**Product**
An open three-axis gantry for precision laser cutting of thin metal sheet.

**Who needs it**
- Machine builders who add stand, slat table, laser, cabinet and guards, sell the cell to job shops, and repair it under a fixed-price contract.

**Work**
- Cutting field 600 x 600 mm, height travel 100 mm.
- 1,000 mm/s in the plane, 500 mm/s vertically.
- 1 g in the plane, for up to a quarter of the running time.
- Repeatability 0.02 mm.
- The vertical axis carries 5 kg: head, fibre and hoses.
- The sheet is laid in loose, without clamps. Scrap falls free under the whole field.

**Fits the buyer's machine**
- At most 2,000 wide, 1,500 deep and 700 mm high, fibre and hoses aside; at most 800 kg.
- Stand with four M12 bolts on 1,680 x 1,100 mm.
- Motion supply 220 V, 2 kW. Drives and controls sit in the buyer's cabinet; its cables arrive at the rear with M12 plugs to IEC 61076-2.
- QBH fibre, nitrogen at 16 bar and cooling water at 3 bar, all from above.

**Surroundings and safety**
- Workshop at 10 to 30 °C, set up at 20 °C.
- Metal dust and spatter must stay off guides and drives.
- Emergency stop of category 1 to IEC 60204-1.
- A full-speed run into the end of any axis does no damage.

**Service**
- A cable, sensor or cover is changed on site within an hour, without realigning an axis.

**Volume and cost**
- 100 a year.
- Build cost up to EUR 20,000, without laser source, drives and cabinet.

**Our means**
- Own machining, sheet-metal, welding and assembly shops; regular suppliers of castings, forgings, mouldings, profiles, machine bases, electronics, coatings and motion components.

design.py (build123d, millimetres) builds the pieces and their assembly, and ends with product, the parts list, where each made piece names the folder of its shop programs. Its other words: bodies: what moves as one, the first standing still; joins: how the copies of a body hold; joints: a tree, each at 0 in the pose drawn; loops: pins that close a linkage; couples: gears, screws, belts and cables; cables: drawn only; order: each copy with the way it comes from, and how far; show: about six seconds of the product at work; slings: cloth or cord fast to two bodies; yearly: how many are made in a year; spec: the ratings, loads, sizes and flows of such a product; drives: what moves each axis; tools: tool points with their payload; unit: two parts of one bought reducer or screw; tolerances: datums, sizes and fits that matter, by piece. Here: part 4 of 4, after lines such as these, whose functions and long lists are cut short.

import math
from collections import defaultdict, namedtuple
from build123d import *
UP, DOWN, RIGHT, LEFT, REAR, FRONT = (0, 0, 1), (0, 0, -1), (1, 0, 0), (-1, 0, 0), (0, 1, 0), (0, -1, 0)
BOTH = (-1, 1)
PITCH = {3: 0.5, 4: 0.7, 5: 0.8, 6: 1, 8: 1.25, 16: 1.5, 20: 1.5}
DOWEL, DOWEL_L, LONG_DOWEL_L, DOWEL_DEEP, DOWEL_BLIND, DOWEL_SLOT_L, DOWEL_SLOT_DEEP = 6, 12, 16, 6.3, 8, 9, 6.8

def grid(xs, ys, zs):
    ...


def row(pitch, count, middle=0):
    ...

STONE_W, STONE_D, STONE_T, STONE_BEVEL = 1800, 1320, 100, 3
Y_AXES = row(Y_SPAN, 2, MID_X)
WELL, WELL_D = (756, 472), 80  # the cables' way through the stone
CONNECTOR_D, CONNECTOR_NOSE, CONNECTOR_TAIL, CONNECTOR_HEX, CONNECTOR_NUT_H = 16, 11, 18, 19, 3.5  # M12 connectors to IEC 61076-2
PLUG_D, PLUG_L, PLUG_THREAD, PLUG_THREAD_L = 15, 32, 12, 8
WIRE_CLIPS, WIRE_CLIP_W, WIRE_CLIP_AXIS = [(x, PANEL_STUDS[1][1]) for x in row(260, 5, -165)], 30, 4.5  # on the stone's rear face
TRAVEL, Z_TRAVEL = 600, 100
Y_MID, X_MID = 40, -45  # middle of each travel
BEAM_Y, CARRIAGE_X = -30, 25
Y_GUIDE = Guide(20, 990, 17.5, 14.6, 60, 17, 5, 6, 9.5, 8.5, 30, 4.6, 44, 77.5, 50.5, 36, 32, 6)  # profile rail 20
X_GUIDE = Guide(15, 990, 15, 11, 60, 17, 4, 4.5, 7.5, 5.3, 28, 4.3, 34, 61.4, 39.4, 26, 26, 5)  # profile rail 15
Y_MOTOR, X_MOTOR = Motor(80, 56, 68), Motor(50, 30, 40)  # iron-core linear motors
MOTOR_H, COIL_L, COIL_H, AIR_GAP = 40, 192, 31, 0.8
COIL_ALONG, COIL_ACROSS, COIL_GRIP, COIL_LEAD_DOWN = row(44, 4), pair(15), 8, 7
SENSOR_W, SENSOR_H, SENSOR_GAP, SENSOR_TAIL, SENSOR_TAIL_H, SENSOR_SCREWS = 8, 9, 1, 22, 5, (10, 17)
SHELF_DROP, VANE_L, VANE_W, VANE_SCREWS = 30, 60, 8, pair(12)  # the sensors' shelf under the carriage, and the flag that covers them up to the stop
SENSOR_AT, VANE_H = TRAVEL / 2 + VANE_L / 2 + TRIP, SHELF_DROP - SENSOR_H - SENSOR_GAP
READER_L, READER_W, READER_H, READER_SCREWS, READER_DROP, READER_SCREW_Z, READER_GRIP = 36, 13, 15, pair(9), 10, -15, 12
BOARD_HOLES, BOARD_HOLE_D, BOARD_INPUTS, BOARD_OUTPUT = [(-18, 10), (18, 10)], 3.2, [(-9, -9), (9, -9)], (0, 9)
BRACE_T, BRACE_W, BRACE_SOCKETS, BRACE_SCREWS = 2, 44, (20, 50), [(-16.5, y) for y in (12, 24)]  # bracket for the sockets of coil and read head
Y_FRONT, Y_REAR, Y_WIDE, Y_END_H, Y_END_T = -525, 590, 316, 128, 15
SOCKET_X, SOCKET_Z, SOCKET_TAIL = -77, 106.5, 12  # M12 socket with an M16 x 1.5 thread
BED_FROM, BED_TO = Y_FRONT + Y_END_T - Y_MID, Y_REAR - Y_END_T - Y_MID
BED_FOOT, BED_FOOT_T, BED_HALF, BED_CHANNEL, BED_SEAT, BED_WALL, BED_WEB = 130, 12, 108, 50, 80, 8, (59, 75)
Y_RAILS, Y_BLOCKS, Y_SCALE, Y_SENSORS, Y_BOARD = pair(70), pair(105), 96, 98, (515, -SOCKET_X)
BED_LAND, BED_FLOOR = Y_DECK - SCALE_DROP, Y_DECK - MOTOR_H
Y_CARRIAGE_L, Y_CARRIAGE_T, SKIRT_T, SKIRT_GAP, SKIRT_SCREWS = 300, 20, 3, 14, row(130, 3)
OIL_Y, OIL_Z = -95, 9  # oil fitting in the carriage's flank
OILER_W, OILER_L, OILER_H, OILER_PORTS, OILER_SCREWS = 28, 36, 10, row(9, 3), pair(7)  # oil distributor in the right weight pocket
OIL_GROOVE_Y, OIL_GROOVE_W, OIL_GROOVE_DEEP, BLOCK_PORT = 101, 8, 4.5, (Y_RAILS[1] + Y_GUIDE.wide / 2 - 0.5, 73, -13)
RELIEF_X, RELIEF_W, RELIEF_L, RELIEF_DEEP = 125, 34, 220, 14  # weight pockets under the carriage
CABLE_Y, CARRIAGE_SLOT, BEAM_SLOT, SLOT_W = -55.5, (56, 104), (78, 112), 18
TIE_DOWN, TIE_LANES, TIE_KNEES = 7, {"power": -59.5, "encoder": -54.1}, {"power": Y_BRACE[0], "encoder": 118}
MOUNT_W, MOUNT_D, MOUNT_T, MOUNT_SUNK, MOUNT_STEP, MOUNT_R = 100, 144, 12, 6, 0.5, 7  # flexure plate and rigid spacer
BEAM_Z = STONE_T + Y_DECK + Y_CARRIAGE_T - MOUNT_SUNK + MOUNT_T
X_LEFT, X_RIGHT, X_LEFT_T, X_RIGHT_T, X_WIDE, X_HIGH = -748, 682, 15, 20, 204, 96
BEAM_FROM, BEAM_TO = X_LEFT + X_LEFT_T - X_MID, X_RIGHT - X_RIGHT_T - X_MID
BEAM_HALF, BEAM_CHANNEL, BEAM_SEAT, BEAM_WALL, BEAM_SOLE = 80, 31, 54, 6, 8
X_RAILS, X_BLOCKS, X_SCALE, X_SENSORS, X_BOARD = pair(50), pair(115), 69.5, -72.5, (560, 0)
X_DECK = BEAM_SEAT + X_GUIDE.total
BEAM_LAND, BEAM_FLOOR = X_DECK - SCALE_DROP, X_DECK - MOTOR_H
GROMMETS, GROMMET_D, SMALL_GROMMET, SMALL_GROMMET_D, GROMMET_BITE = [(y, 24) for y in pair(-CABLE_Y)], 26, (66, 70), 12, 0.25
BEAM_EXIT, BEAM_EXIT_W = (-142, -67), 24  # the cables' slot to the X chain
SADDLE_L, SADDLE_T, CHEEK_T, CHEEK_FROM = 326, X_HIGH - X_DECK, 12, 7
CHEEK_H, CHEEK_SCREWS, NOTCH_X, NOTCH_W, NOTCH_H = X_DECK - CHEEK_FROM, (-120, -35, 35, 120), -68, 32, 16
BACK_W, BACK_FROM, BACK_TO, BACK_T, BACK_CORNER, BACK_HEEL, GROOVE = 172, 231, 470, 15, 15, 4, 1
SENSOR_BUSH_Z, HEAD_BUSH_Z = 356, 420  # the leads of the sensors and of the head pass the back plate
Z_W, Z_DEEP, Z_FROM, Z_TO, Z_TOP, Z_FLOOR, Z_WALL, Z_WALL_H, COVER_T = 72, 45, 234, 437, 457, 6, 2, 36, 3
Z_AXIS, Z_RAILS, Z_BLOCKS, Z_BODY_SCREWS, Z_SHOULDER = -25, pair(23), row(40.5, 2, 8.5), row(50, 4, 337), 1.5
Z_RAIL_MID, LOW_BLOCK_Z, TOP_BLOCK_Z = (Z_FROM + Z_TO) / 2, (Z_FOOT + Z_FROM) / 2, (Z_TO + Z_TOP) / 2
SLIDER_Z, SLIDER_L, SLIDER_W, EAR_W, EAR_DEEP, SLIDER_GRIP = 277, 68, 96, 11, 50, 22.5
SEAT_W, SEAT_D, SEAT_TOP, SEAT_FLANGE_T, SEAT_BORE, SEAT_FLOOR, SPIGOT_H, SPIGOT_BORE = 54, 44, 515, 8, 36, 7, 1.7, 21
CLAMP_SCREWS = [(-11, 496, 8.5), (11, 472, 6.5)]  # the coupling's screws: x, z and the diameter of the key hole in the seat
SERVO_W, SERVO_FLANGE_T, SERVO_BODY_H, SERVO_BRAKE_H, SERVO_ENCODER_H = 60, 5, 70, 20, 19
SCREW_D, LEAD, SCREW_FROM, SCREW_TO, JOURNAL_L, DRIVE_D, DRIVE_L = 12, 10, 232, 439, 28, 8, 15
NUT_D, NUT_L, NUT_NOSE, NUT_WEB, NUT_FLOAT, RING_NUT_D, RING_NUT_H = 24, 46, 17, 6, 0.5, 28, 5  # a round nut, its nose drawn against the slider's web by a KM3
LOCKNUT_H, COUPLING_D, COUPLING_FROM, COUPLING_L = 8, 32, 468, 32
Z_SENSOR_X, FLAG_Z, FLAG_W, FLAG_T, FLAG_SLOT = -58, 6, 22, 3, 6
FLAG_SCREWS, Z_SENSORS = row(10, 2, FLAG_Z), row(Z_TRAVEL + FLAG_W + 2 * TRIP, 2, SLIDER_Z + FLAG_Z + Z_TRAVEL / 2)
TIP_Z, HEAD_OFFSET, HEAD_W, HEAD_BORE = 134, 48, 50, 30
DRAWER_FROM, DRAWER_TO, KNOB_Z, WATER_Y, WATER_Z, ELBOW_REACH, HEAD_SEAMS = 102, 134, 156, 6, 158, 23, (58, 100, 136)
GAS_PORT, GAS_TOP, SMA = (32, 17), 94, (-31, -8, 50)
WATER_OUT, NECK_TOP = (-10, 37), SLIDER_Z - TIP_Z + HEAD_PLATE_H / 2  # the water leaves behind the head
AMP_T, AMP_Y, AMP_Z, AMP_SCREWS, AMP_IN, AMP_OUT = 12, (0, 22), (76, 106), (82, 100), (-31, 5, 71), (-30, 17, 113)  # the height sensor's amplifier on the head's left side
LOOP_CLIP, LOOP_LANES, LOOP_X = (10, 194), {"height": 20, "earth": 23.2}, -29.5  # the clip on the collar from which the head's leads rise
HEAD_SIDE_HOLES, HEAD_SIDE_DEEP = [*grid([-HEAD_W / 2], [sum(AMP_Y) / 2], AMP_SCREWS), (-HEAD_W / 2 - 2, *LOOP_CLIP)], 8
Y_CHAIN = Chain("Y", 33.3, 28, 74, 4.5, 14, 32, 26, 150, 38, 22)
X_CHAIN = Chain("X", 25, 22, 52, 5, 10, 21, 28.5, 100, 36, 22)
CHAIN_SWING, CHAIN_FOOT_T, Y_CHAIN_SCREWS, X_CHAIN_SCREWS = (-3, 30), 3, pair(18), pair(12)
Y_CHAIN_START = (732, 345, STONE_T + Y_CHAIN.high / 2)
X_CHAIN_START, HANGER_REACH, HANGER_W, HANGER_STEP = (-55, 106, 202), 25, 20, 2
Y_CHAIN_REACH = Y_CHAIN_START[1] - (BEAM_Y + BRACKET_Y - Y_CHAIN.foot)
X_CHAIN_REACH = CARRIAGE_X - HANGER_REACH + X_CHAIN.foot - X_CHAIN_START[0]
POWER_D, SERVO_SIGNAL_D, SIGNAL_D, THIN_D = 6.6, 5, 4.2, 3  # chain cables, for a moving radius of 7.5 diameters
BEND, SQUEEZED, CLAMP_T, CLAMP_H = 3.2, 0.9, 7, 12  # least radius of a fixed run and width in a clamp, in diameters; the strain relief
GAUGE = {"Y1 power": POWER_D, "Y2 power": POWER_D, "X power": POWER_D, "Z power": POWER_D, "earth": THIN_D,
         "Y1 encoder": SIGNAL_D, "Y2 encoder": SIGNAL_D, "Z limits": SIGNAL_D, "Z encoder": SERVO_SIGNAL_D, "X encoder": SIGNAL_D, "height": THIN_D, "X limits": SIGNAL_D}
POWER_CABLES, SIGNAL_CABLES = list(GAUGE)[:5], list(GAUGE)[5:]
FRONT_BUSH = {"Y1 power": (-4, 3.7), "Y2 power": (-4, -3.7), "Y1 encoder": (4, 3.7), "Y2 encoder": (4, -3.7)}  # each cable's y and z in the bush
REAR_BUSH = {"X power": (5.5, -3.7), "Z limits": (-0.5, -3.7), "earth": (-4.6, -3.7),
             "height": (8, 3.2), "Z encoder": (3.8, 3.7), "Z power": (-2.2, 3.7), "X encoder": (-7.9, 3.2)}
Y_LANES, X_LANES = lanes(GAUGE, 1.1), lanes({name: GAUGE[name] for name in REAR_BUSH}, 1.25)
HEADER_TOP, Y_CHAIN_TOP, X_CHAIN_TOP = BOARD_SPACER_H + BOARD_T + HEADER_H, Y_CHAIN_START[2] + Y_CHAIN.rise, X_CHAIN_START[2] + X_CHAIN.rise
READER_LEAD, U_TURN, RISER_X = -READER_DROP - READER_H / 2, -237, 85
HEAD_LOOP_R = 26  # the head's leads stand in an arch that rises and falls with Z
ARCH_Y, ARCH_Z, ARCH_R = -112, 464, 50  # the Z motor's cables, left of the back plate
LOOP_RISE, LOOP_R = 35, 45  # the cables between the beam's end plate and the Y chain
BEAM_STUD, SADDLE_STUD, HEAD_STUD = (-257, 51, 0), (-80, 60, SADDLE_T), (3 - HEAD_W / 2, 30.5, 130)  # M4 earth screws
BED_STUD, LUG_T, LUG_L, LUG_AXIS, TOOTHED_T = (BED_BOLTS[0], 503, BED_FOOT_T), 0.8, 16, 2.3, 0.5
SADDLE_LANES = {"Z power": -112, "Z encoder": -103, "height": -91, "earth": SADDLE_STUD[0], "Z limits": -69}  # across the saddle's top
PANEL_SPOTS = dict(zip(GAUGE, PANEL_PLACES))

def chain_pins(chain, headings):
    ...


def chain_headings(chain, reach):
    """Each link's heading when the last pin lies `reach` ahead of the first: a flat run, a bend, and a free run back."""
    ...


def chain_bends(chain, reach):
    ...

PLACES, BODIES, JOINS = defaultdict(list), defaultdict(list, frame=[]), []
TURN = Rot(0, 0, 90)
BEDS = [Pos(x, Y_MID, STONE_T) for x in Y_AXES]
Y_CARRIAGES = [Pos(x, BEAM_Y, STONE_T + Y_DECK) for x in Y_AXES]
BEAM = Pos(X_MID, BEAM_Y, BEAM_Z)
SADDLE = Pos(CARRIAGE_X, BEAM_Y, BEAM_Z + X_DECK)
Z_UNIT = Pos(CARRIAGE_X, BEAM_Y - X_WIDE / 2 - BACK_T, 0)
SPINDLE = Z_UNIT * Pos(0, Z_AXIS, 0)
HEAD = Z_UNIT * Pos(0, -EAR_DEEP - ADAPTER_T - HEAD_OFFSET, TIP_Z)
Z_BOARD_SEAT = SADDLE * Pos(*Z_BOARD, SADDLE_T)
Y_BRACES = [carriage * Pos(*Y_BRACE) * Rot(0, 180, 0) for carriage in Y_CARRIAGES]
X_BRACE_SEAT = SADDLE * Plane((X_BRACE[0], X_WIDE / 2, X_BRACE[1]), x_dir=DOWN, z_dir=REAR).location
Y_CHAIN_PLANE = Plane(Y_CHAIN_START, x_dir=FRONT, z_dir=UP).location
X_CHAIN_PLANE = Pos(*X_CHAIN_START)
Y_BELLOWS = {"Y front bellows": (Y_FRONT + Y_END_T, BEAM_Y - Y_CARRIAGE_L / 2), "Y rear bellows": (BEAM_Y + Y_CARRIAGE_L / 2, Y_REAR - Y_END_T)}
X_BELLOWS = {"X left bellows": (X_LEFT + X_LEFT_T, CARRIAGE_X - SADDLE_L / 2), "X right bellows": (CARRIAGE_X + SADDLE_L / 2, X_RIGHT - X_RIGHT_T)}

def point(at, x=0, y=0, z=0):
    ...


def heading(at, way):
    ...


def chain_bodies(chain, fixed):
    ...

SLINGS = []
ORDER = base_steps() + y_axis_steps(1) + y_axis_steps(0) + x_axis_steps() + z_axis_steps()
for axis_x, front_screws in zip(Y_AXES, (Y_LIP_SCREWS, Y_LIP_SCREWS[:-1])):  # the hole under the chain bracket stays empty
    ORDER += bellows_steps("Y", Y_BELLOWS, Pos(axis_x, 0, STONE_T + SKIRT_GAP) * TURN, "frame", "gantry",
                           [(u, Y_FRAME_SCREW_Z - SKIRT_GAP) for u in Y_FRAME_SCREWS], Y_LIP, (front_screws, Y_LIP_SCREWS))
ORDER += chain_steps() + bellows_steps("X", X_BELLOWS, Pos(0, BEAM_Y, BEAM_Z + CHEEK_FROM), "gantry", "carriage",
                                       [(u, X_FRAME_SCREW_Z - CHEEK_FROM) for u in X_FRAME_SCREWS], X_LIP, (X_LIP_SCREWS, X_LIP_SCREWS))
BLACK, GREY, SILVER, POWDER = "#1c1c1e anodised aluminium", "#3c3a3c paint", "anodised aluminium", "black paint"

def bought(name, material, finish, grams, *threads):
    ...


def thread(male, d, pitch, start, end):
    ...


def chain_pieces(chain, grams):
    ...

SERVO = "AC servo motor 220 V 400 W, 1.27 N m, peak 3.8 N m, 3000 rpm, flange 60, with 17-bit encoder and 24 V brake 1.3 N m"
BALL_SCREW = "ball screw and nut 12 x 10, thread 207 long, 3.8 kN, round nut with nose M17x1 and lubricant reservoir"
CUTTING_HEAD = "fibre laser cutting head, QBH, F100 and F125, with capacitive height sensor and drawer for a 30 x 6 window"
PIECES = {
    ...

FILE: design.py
    "Toothed lock washer": bought("toothed lock washer M4, DIN 6797 A, 4.3 x 8 x 0.5", "spring steel", "zinc steel", 0.1),
    "Board spacer": bought("spacer sleeve 6 x 3.2 x 4", "brass", "nickel", 0.7),
    "Cable bush": bought("slit push-in cable grommet 26 x 22", "TPE", "black plastic", 2),
    "Small cable bush": bought("slit push-in cable grommet 12 x 8", "TPE", "black plastic", 1),
    "Slot nut": bought("T-slot nut for profile, slot 6, M5, slide-in, steel", "steel", "zinc steel", 6, thread(False, 5, PITCH[5], 0.9, -5)),
    "Ball screw": bought(BALL_SCREW, "bearing steel", "bright steel", 190, thread(True, 10, 1, SCREW_TO - SCREW_FROM + 13, SCREW_TO - SCREW_FROM + JOURNAL_L)),
    "Ball nut": bought(BALL_SCREW, "bearing steel", "grey steel", 110, thread(True, NUT_NOSE, 1, 0, NUT_WEB + RING_NUT_H)),
    "Fixed bearing inner ring": bought("angular contact ball bearing 7000, 10 x 26 x 8, sealed", "bearing steel", "ground steel", 6),
    "Fixed bearing outer ring": bought("angular contact ball bearing 7000, 10 x 26 x 8, sealed", "bearing steel", "ground steel", 13),
    "Floating bearing inner ring": {"bought": "BEARING 608"},
    "Floating bearing outer ring": {"bought": "BEARING 608"},
    "Locknut": bought("precision locknut M10x1", "steel", "blackened steel", 8, thread(False, 10, 1, 0, LOCKNUT_H)),
    "Bearing shim": bought("shim ring DIN 988 19 x 26 x 0.3, picked for 0.02 of squeeze", "steel", "bright steel", 0.6),
    "Shaft circlip": bought("shaft circlip DIN 471 8 x 0.8", "spring steel", "blackened steel", 0.2) | {"flexible": True},
    "Bore circlip": bought("bore circlip DIN 472 22 x 1", "spring steel", "blackened steel", 1.1) | {"flexible": True},
    "Coupling": bought("disc coupling 32 x 32 with clamp hubs, bores 8 and 14, 4 N m", "aluminium", SILVER, 55,
                       *[thread(False, 3, PITCH[3], (x, 0.5, z - COUPLING_FROM), (x, 10, z - COUPLING_FROM)) for x, z, _ in CLAMP_SCREWS]),
    "Z motor stator": bought(SERVO, "aluminium", "black paint", 850),
    "Z motor rotor": bought(SERVO, "steel", "bright steel", 380),
    "Z motor brake": bought(SERVO, "steel", "black paint", 350),
    "Z motor encoder": bought(SERVO, "PBT", "black plastic", 70),
    "Head body": bought(CUTTING_HEAD, "aluminium", GREY, 1500, thread(False, 6, PITCH[6], (*GAS_PORT, GAS_TOP), (*GAS_PORT, GAS_TOP - 10)),
                        thread(False, 4, PITCH[4], HEAD_STUD, (HEAD_STUD[0] + 12, *HEAD_STUD[1:])),
                        *[thread(False, 3, PITCH[3], (x, y, z), (x + HEAD_SIDE_DEEP, y, z)) for x, y, z in HEAD_SIDE_HOLES],
                        thread(False, 6, PITCH[6], (HEAD_W / 2, WATER_Y, WATER_Z), (HEAD_W / 2 - 7, WATER_Y, WATER_Z)),
                        thread(False, 6, PITCH[6], (*WATER_OUT, NECK_TOP), (*WATER_OUT, NECK_TOP - 10))),
    "Head collimator": bought(CUTTING_HEAD, "aluminium", SILVER, 450),
    "Window drawer": bought(CUTTING_HEAD, "aluminium", GREY, 63),
    "Head lens": bought(CUTTING_HEAD, "glass", "clear", 6),
    "Head window": bought(CUTTING_HEAD, "glass", "clear", 9),
    "Focus scale": bought(CUTTING_HEAD, "aluminium", SILVER, 1),
    "Focus knob": bought(CUTTING_HEAD, "stainless steel", "stainless steel", 9),
    "Lock ring": bought(CUTTING_HEAD, "stainless steel", "stainless steel", 40),
    "Ceramic ring": bought(CUTTING_HEAD, "ceramic", "white plastic", 5),
    "Nozzle": bought(CUTTING_HEAD, "copper", "nickel", 18),
    "Water elbow": bought("push-in swivel elbow M6, long, for 6 mm water tube, metal", "brass", "nickel", 20, thread(True, 6, PITCH[6], (0, 0, 0), (-5, 0, 0))),
    "Water fitting": bought("push-in fitting M6 for 6 mm water tube, metal", "brass", "nickel", 8, thread(True, 6, PITCH[6], 0, -6)),
    "Gas fitting": bought("push-in fitting M6 for 6 mm gas tube", "brass", "black plastic", 8, thread(True, 6, PITCH[6], 0, -6)),
    **{name: bought(f"pleated bellows cover, {size}, flame-resistant", "fabric", "#1b1a1c plastic", grams)
       for spans, size, grams in ((Y_BELLOWS, "312 x 113, 30 folds", 300), (X_BELLOWS, "200 x 87, 34 folds", 220)) for name in spans},
    **chain_pieces(Y_CHAIN, 22),
    **chain_pieces(X_CHAIN, 10),
    "Dowel": {"bought": f"ISO2338 {DOWEL}x{DOWEL_L}"},
    "Nut M5": {"bought": "ISO7040 M5"},
}

# ================================================================ motion
CHAINS = [(Y_CHAIN, Y_CHAIN_PLANE, Y_CHAIN_REACH, "frame", "gantry"), (X_CHAIN, X_CHAIN_PLANE, X_CHAIN_REACH, "gantry", "carriage")]


def chain_hinges(chain, at, reach, fixed, moving):
    """Each link swings through CHAIN_SWING; the first is kept from dipping by the stone or the tray, not by its dogs"""
    bodies, pins = chain_bodies(chain, fixed), chain_pins(chain, chain_headings(chain, reach))
    return [{"name": f"{chain.name} pin {k + 1}", "type": "hinge", "on": bodies[k], "moves": bodies[k + 1], "at": point(at, pins[k][0], 0, pins[k][1]),
             "axis": heading(at, FRONT), "range": [round(CHAIN_SWING[0] * (k > 0) - bend, 2), round(CHAIN_SWING[1] - bend, 2)], "limp": True}
            for k, bend in enumerate(chain_bends(chain, reach))]


def chain_loop(chain, at, reach, fixed, moving):
    return {"between": [chain_bodies(chain, fixed)[-1], moving], "at": point(at, reach, 0, chain.rise), "axis": heading(at, FRONT)}


def go(x, y, seconds):
    move = {"X": round(x, 2), "Y": round(y, 2)}
    for (chain, _, reach, _, _), shift in zip(CHAINS, (-move["Y"], move["X"])):
        posed = chain_bends(chain, reach)
        foot = next(k for k, bend in enumerate(posed) if bend)
        turns = [b - a for a, b in zip(posed, chain_bends(chain, reach + shift))]
        move |= {f"{chain.name} pin {k + 1}": round(turn, 3) for k, turn in enumerate(turns[:-1]) if k != foot}
    return {"move": move, "seconds": seconds, "steady": True}


def cutting_show(radius=165, steps=72):
    rapid = [go(0, radius * k / 12, 0.05) for k in range(13)]
    circle = [go(radius * math.sin(2 * math.pi * k / steps), radius * math.cos(2 * math.pi * k / steps), 0.05) for k in range(1, steps + 1)]
    lift, drop = {"move": {"Z": Z_TRAVEL}, "seconds": 0.5}, {"move": {"Z": 0}, "seconds": 0.5}
    return [lift, *rapid[1:], drop, *circle, lift, *rapid[-2::-1], drop]


def path(at, *spots):
    return [point(at, *spot) for spot in spots]


def station(body, spot, way):
    return [body, [round(v, 3) for v in spot], [round(v, 4) for v in way]]


def laid(body, d, *corners):
    """A run on one body: straight legs and rounded corners. A fourth number is a corner's own radius."""
    spots = [Vector(*corner[:3]) for corner in corners]
    ways = [(b - a).normalized() for a, b in zip(spots, spots[1:])]
    run = [(spots[0], ways[0])]
    for corner, spot, before, after in zip(corners[1:], spots[1:], ways, ways[1:]):
        leg = (corner[3] if len(corner) > 3 else BEND * d) * math.tan(math.radians(before.get_angle(after) / 2))
        run += [(spot - before * leg, before), (spot + after * leg, after)]
    run.append((spots[-1], ways[-1]))
    return [station(body, *here) for here, ahead in zip(run, run[1:] + [None]) if not ahead or (ahead[0] - here[0]).length > 0.45]


def in_chain(chain, at, reach, fixed, moving, lane):
    """From the moving end to the fixed end, through the middle of each link."""
    pins = [Vector(point(at, x, lane, z)) for x, z in chain_pins(chain, chain_headings(chain, reach))]
    return [station(body, (a + b) / 2, (a - b).normalized()) for body, a, b in zip(chain_bodies(chain, fixed)[1:], pins, pins[1:])][::-1]


def to_base(name, *corners):
    """Over these corners on the gantry, through the Y chain, down the well and through the bay to its own place on the connector plate."""
    d, x, (_, start, low), (u, z), rear = GAUGE[name], Y_CHAIN_START[0] + Y_LANES[name], Y_CHAIN_START, PANEL_SPOTS[name], STONE_D / 2
    drop, entry = (WELL[0] + Y_LANES[name], WELL[1]), start - Y_CHAIN_REACH + Y_CHAIN.mount
    end = lug_lead(0)[::-1] if name == "earth" else grid([u], (rear - CONNECTOR_TAIL - 16, rear - CONNECTOR_TAIL), [z])
    return (laid("gantry", d, *corners, (x, entry + 8, Y_CHAIN_TOP), (x, entry - 20, Y_CHAIN_TOP)) + in_chain(*CHAINS[0], Y_LANES[name])
            + laid("frame", d, (x, start + 18, low), (x, start + Y_CHAIN.mount + 20, low), (*drop, low), (*drop, end[0][2]), *end))


def lug_lead(k):
    return path(PLACES["Earth lug"][k], (0, LUG_L, LUG_AXIS), (0, LUG_L + 14, LUG_AXIS))


def at_socket(seat, k, d):
    """The corners before a bracket's socket, and those after its plug."""
    leg, plug = BEND * d + 0.2, -CONNECTOR_NOSE - PLUG_L
    return [path(seat, *grid([0], ys, [BRACE_SOCKETS[k]])) for ys in ((CONNECTOR_TAIL + leg, CONNECTOR_TAIL), (plug, plug - leg))]


def from_y_carriage(side, kind, plug):
    """From its plug through the tie, up through carriage and beam, along the beam's front chamber and out of the front bush."""
    name, tied = f"Y{side + 1} {kind}", path(Y_CARRIAGES[side], *grid((TIE_KNEES[kind], RISER_X), [TIE_LANES[kind]], [-TIE_DOWN]))
    y, z, x = BEAM_Y + CABLE_Y + FRONT_BUSH[name][0], BEAM_Z + GROMMETS[0][1] + FRONT_BUSH[name][1], Y_CHAIN_START[0] + Y_LANES[name]
    return to_base(name, *plug, *tied, (Y_AXES[side] + RISER_X, y, z), (x, y, z))


def through_beam(name, *corners):
    """Over these corners under the beam, up through its sole, along its rear chamber and out of the rear bush."""
    dy, dz = REAR_BUSH[name]
    x, y, z, under = Y_CHAIN_START[0] + Y_LANES[name], BEAM_Y - CABLE_Y + dy, BEAM_Z + GROMMETS[1][1] + dz, X_CHAIN_START[2] + 4 + dz
    ramp = lambda height: (X_MID + sum(BEAM_EXIT) / 2 + height - BEAM_Z - BEAM_SOLE / 2 - 1.4 * dz, y, height)
    return to_base(name, *corners, (U_TURN - X_LANES[name], y, under), ramp(under), ramp(z), (x, y, z), (x, BEAM_Y - 30, z + LOOP_RISE, LOOP_R))


def through_x_chain(name, *corners):
    entry = X_CHAIN_START[0] + X_CHAIN_REACH - X_CHAIN.mount
    return laid("carriage", GAUGE[name], *corners, in_lane(name, entry - 11, X_CHAIN_TOP), in_lane(name, entry + 20, X_CHAIN_TOP)) + in_chain(*CHAINS[1], X_LANES[name])


def in_lane(name, x, z=X_CHAIN_START[2]):
    return (x, X_CHAIN_START[1] + X_LANES[name], z)


def from_x_carriage(name, *corners):
    return through_x_chain(name, *corners) + through_beam(name, in_lane(name, X_CHAIN_START[0] - 15), in_lane(name, U_TURN - X_LANES[name]))


def over_saddle(name, y):
    """From a landing on the saddle, under the clamp bar to the X chain behind it."""
    x, z = CARRIAGE_X + SADDLE_LANES[name], BEAM_Z + X_HIGH + GAUGE[name] / 2
    return [(x, y, z), in_lane(name, x, z)]


def sensor_leads(body, floor, motor, v, board, rise):
    """Each lead runs along the shelf to the rail's end; the far one comes back beside the magnets. The board's seat lies `rise` above the floor."""
    side, low, turn = math.copysign(1, v), SENSOR_TAIL_H / 2, -Y_GUIDE.length / 2 - 12
    edge, shelf, high, u = side * (motor.wide / 2 + 3.5), MOTOR_H - SHELF_DROP + low, rise + HEADER_TOP + 11, board[0] + BOARD_INPUTS[0][1]
    header = lambda s, over: grid([u], [board[1] + s * side * BOARD_INPUTS[1][0]], (over, rise + HEADER_TOP))
    near = [(SENSOR_AT + SENSOR_TAIL, v, shelf), (u - 40, v, shelf), (u, v + side * 10, high), *header(1, high)]
    far = [(-SENSOR_AT - SENSOR_TAIL, v, shelf), (turn, v, shelf + 2), (turn, edge, shelf + 2), (turn + 40, edge, low), (u - 45, edge, low),
           (u, edge, high + THIN_D), *header(-1, high + THIN_D)]
    return [cable(THIN_D, laid(body, THIN_D, *path(floor, *run))) for run in (far, near)]


def cable(d, run, finish="black rubber"):
    return {"d": d, "finish": finish, "through": run}


def y_cables(side):
    bed, carriage, output = BEDS[side], Y_CARRIAGES[side], Y_BOARD[0] + BOARD_OUTPUT[1]
    (to_signal, signal), (to_power, power) = at_socket(Y_BRACES[side], 0, SIGNAL_D), at_socket(Y_BRACES[side], 1, POWER_D)
    coil = path(carriage, *grid((Y_MOTOR.wide / 2, BED_HALF), [to_power[0][1] - BEAM_Y], [-COIL_LEAD_DOWN]))
    reader = path(carriage, *grid([Y_SCALE], (READER_L / 2, to_signal[0][1] - BEAM_Y), [READER_LEAD]))
    switches = path(bed, (SOCKET_X, output, BED_SEAT + HEADER_TOP), *grid([SOCKET_X], (output, BED_TO + Y_END_T - SOCKET_TAIL), [SOCKET_Z]))
    return [cable(POWER_D, laid("gantry", POWER_D, *coil, *to_power)), cable(POWER_D, from_y_carriage(side, "power", power)),
            cable(SIGNAL_D, laid("gantry", SIGNAL_D, *reader, *to_signal)), cable(SIGNAL_D, from_y_carriage(side, "encoder", signal)),
            cable(SIGNAL_D, laid("frame", SIGNAL_D, *switches)), *sensor_leads("frame", bed * Pos(0, 0, BED_FLOOR) * TURN, Y_MOTOR, Y_SENSORS, Y_BOARD, BED_SEAT - BED_FLOOR)]


def oil_tubes():
    """From each carriage's fitting to its distributor, and on to the side port of each block."""
    (near, far, inlet), (x, y, z), low = [RELIEF_X + port for port in OILER_PORTS], BLOCK_PORT, OIL_GROOVE_DEEP / 2
    runs = [[(Y_WIDE / 2 - 12, OIL_Y, OIL_Z), (inlet, OIL_Y, OIL_Z), (inlet, -OILER_L / 2, OIL_Z)]]
    for end in BOTH:
        outlet = lambda port: grid([port], (end * OILER_L / 2, end * OILER_L), [OIL_Z])
        runs += [[*grid([near], (end * OILER_L / 2, end * y), [OIL_Z]), *grid((near, x), [end * y], [z])],
                 [*outlet(far), *grid((far, -far), [end * OIL_GROOVE_Y], [low]), *grid((-far, -x), [end * y], [z])]]
    return [cable(THIN_D, laid("gantry", THIN_D, *path(carriage, *run)), "clear") for carriage in Y_CARRIAGES for run in runs]


def x_cables():
    (y, z), output = SMALL_GROMMET, X_BOARD[0] + BOARD_OUTPUT[1]
    (to_power, power), (to_signal, signal) = at_socket(X_BRACE_SEAT, 0, POWER_D), at_socket(X_BRACE_SEAT, 1, SIGNAL_D)
    near, far, lead = *[X_WIDE / 2 + out for out in BRACE_SOCKETS], BEAM_Z + X_DECK - COIL_LEAD_DOWN
    coil = [*path(SADDLE, *grid([NOTCH_X - 7], (X_MOTOR.wide / 2, near), [-COIL_LEAD_DOWN])), (*to_power[0][:2], lead)]
    reader = [*path(SADDLE, *grid((-READER_L / 2, -READER_L / 2 - 8), [X_SCALE], [READER_LEAD]), *grid([NOTCH_X + 1], (X_SCALE, near - 8), [-COIL_LEAD_DOWN]),
                    (NOTCH_X - 24, far, -22)), (*to_signal[0][:2], lead - 15)]
    switches = path(BEAM, (output, 0, BEAM_FLOOR + HEADER_TOP), (output, 0, z), (BEAM_TO - 110, 0, z), (BEAM_TO - 40, y, z), (BEAM_TO + 41, y, z),
                    (BEAM_TO + 58, y + 4, z - 38), (Y_CHAIN_START[0] + Y_LANES["X limits"] - X_MID, y + 4, z - 38))
    onward = lambda plug: [plug[0], (plug[0][0] + 10, *plug[0][1:])]
    return [cable(POWER_D, laid("carriage", POWER_D, *coil, *to_power)), cable(POWER_D, from_x_carriage("X power", *onward(power))),
            cable(SIGNAL_D, laid("carriage", SIGNAL_D, *reader, *to_signal)), cable(SIGNAL_D, from_x_carriage("X encoder", *onward(signal))),
            cable(SIGNAL_D, to_base("X limits", *switches)), *sensor_leads("gantry", BEAM * Pos(0, 0, BEAM_FLOOR), X_MOTOR, X_SENSORS, X_BOARD, 0)]


def head_loop(name, aside, *corners):
    """Up through the clip on the head, and the corners of the arch to the back plate."""
    foot, bush = Vector(point(HEAD, LOOP_X, LOOP_LANES[name], LOOP_CLIP[1])), Vector(point(Z_UNIT, Z_SENSOR_X + aside, -4, HEAD_BUSH_Z))
    knee, top = (bush.X, bush.Y - HEAD_LOOP_R), HEAD_BUSH_Z + 2 * HEAD_LOOP_R
    return (laid("slider", THIN_D, *corners, *grid([foot.X], [foot.Y], (foot.Z - 14, foot.Z + 4))),
            [(foot.X, foot.Y, top - HEAD_LOOP_R - 1), (foot.X, foot.Y, top, HEAD_LOOP_R), (*knee, top, HEAD_LOOP_R), (*knee, bush.Z, HEAD_LOOP_R), (bush.X, bush.Y + 71, bush.Z)])


def z_cables():
    runs = []
    for name, x, z, inside in (("Z power", -9, 40, 0), ("Z encoder", 9, SERVO_BODY_H + SERVO_BRAKE_H + 2, 9)):
        plug, left, top = path(SPINDLE, (x, 40, SEAT_TOP + z), (x, 40, SEAT_TOP + 20)), CARRIAGE_X + SADDLE_LANES[name], ARCH_Z - inside
        arch = [(CARRIAGE_X + x, ARCH_Y, top), (left, ARCH_Y, top, ARCH_R - inside)]
        runs.append(cable(GAUGE[name], from_x_carriage(name, *plug, *arch, *over_saddle(name, ARCH_Y))))
    for end, z, spot in zip(BOTH, Z_SENSORS, BOARD_INPUTS):
        lead = path(Z_UNIT, *grid([Z_SENSOR_X], [-GROOVE - SENSOR_TAIL_H / 2], (z - end * SENSOR_TAIL, SENSOR_BUSH_Z - 4 + 5 * end)))
        runs.append(cable(THIN_D, laid("carriage", THIN_D, *lead, *path(Z_BOARD_SEAT, (*spot, HEADER_TOP + 14), (*spot, HEADER_TOP)))))
    switches = path(Z_BOARD_SEAT, (*BOARD_OUTPUT, HEADER_TOP), (*BOARD_OUTPUT, 28), (0, 42, 28))
    coax = path(HEAD, SMA, (*SMA[:2], SMA[2] + 4.5), (*AMP_IN[:2], AMP_IN[2] - 4.5), AMP_IN)
    up_the_head, behind_plate = head_loop("height", -2, *path(HEAD, AMP_OUT, (*AMP_OUT[:2], AMP_OUT[2] + 10)))
    return runs + [cable(SIGNAL_D, from_x_carriage("Z limits", *switches, *over_saddle("Z limits", -15))), cable(THIN_D, laid("slider", THIN_D, *coax)),
                   cable(THIN_D, up_the_head + from_x_carriage("height", *behind_plate, *over_saddle("height", -45)))]

def earth_wires():
    """From the connector plate's studs: 4 mm2 to each bed, and 2.5 mm2 to the beam, the saddle and the head, sheathed where it lies in the open."""
    _, to_right, to_left, _, *beds, beam_in, beam_out, saddle_out, saddle_in, head = map(lug_lead, range(len(PLACES["Earth lug"])))
    to_saddle = (through_x_chain("earth", saddle_in[0], in_lane("earth", *saddle_in[0][::2]))
                 + laid("gantry", THIN_D, *[in_lane("earth", X_CHAIN_START[0] - x) for x in (15, 65)],
                        *[in_lane("earth", x, X_CHAIN_START[2] - 8) for x in (U_TURN + 60, beam_out[0][0])], *beam_out[::-1]))
    landing = over_saddle("earth", -45)[0]
    clamped = [landing, *[(landing[0], saddle_out[0][1] - y, z) for y, z in ((11, landing[2]), (3, saddle_out[0][2]))], saddle_out[0]]
    up_the_head, behind_plate = head_loop("earth", 2, *head)
    to_head, behind = up_the_head + laid("carriage", THIN_D, *behind_plate, *clamped), STONE_D / 2 + WIRE_CLIP_AXIS
    to_beds = [laid("frame", SIGNAL_D, (x, y, z), (x, behind, z), (x, behind, lug[0][2]), (lug[0][0] - 80, behind, lug[0][2]), (lug[0][0] - 55, *lug[0][1:]), lug[0])
               for ((x, y, z), _), lug in zip(beds, (to_right, to_left))]
    return [cable(THIN_D, through_beam("earth", *beam_in)), cable(THIN_D, to_head),
            cable(THIN_D, to_saddle, "green and yellow plastic"), *[cable(SIGNAL_D, run, "green and yellow plastic") for run in to_beds]]


def close_bore(bore, datum):
    return {"general": "ISO 2768-mK", "datums": [list(datum)], "features": [{"at": list(bore), "size": "H7", "position": 0.05, "ra": 0.8}]}


def guideway(within, sole, *faces):
    """Guiding faces, each this close to its place from the sole over its whole length."""
    return {"general": "ISO 2768-mK", "datums": [list(sole)], "features": [{"at": list(face), "place": within, "ra": 0.8} for face in faces]}


product = {
    "name": "Precision laser cutting gantry",
    "yearly": 100,
    "pieces": PIECES,
    "bodies": dict(BODIES),
    "joins": JOINS,
    "joints": [
        {"name": "Y", "type": "slide", "on": "frame", "moves": "gantry", "at": point(Y_CARRIAGES[1]), "axis": REAR, "range": row(TRAVEL, 2, Y_MID - BEAM_Y)},
        {"name": "X", "type": "slide", "on": "gantry", "moves": "carriage", "at": point(SADDLE), "axis": RIGHT, "range": row(TRAVEL, 2, X_MID - CARRIAGE_X)},
        {"name": "Z", "type": "slide", "on": "carriage", "moves": "slider", "at": point(SPINDLE, z=SLIDER_Z), "axis": UP, "range": [0, Z_TRAVEL]},
        {"name": "Z screw", "type": "hinge", "on": "carriage", "moves": "spindle", "at": point(SPINDLE, z=SCREW_TO), "axis": UP},
        *[hinge for chain in CHAINS for hinge in chain_hinges(*chain)]],
    "loops": [chain_loop(*chain) for chain in CHAINS],
    "couples": [{"follows": "Z screw", "drive": "Z", "ratio": -360 / LEAD, "between": ["Ball screw-1", "Ball nut-1"], "unit": True}],  # it is the screw that drives the slider
    "drives": [  # X and Y lie level and have no brake; they are strapped for shipping
        {"joint": "Y", "by": ["Y magnet plate-2", "Y motor coil-1"], "rated": 400, "peak": 1200, "speed": 1000},  # two motors of 200 N, each with its own drive
        {"joint": "X", "by": ["X magnet plate-1", "X motor coil-1"], "rated": 120, "peak": 350, "speed": 1000},
        {"joint": "Z", "by": ["Z motor stator-1", "Z motor rotor-1"], "rated": 715, "peak": 2140, "speed": 500, "brake": True}],
    "tools": [{"on": "Nozzle-1", "at": point(HEAD), "payload_kg": 2.9}],  # Z carries 5 kg, of which the head takes 2.1
    "slings": SLINGS,  # the bellows fold in pleats and never come taut
    # Supply rails, from the control cabinet to the connector plate at the rear, where each cable has its own socket:
    #   220 V AC 16 A   by the cabinet's breaker and residual current device to four servo drives, which limit their current:
    #                   Y1 and Y2 (2.5 A, peak 7.5 A), X (1.5 A, peak 4.4 A), Z (2.6 A, peak 7.8 A); cores of 0.5 mm2 with earth, contacts of 8 A
    #   24 V DC 2 A     the Z brake (0.3 A), and four junction boards (35 mA each) with their eight limit sensors
    #   5 V DC 1 A      from the drives, for the three read heads (0.2 A each) and the Z encoder (0.15 A); from the follower unit, for the height amplifier (0.05 A)
    # Y1, Y2 and X coil with thermistor: their drive, by "Y1 power", "Y2 power", "X power". Read heads: that drive's feedback input, by "... encoder".
    # These six cables are plugged in at a bracket on each carriage. Plugs and sockets pass every slot and bore, and chains, combs and grommets open, so one cable is changed alone.
    # Z motor: its drive, by "Z power", which also feeds the brake from the drive's brake output. Z encoder: by "Z encoder".
    # Limit sensors: the controller's inputs, by the axis's junction board and "... limits"; those of Y1 and Y2 end at the M12 sockets in the rear plates.
    # Protective earth: a core of each power cable, on a leading contact; the cabinet's conductor on the connector plate's lowest stud, and from that plate
    #   a wire to each bed and the wire "earth" to the studs of beam, saddle and head. No plug lies in these bonds.
    # Height sensor in the head: by a short coaxial lead to the amplifier on the head, and from there by the shielded cable "height" to the follower unit.
    # Fibre, gas and water reach the head from above, from the machine that takes this gantry in
    # The stop button is on the cabinet (stop category 1): its safety relay shuts the laser, the drives brake at peak force (at worst 62 ms and 31 mm, on Y), and after 0.2 s it opens
    #   their contactor and torque-off inputs, and the Z brake closes. Without power, relays in the drives short the coils; the shock absorbers alone take a full-speed run.
    "cables": y_cables(0) + y_cables(1) + x_cables() + z_cables() + earth_wires() + oil_tubes(),  # the clear ones are oil tubes and carry no current
    "tolerances": {
        "Y bed": guideway(0.01, (0, 0, 0), *grid(Y_RAILS, [Y_GUIDE.pitch / 2], [BED_SEAT]), (Y_RAILS[1] + Y_GUIDE.size / 2, 0, BED_SEAT + 2), (Y_SCALE, 0, BED_LAND)),
        "Beam": guideway(0.01, (0, 0, 0), *grid([X_GUIDE.pitch / 2], X_RAILS, [BEAM_SEAT]), (0, X_RAILS[1] + X_GUIDE.size / 2, BEAM_SEAT + 1), (0, X_SCALE, BEAM_LAND)),
        "Y carriage": guideway(0.02, (Y_RAILS[1], Y_BLOCKS[1] + 10, 0), (0, 0, Y_CARRIAGE_T - MOUNT_SUNK)),
        "X saddle": guideway(0.02, (X_BLOCKS[1], X_RAILS[1], 0), (0, 0, SADDLE_T)),
        "Z top housing": close_bore((0, Z_AXIS, Z_TOP - 8), (0, 0, TOP_BLOCK_Z)),
        "Z bottom housing": close_bore((0, Z_AXIS, LOW_BLOCK_Z), (0, 0, LOW_BLOCK_Z)),
        "Motor seat": close_bore((0, 0, SEAT_TOP - Z_TOP - 2), (0, SEAT_D / 2 - 3, 0))},
    "order": ORDER,
    "show": cutting_show(),
    "spec": {"size": [STONE_W, STONE_D + CONNECTOR_NOSE + PLUG_THREAD_L, SEAT_TOP + SERVO_BODY_H + SERVO_BRAKE_H + SERVO_ENCODER_H], "volts": 220,
             "watts": 2000,  # what the four drives are rated for, without the laser
             "grams": 700000,
             "mates": [[f"Power connector-{k}", f"M{PLUG_THREAD}x1"] for k in range(1, len(POWER_CABLES))],  # the four on the rear plate take the cabinet's motor cables
             "flows": [{"of": "nitrogen", "bar": 16, "in": point(HEAD, *GAS_PORT, GAS_TOP + 12), "out": point(HEAD, z=3), "bore": 1.5},
                       {"of": "water", "bar": 3, "in": point(HEAD, HEAD_W / 2 + ELBOW_REACH, WATER_Y, WATER_Z + 18), "out": point(HEAD, *WATER_OUT, NECK_TOP + 12), "bore": 2.5}]},
}
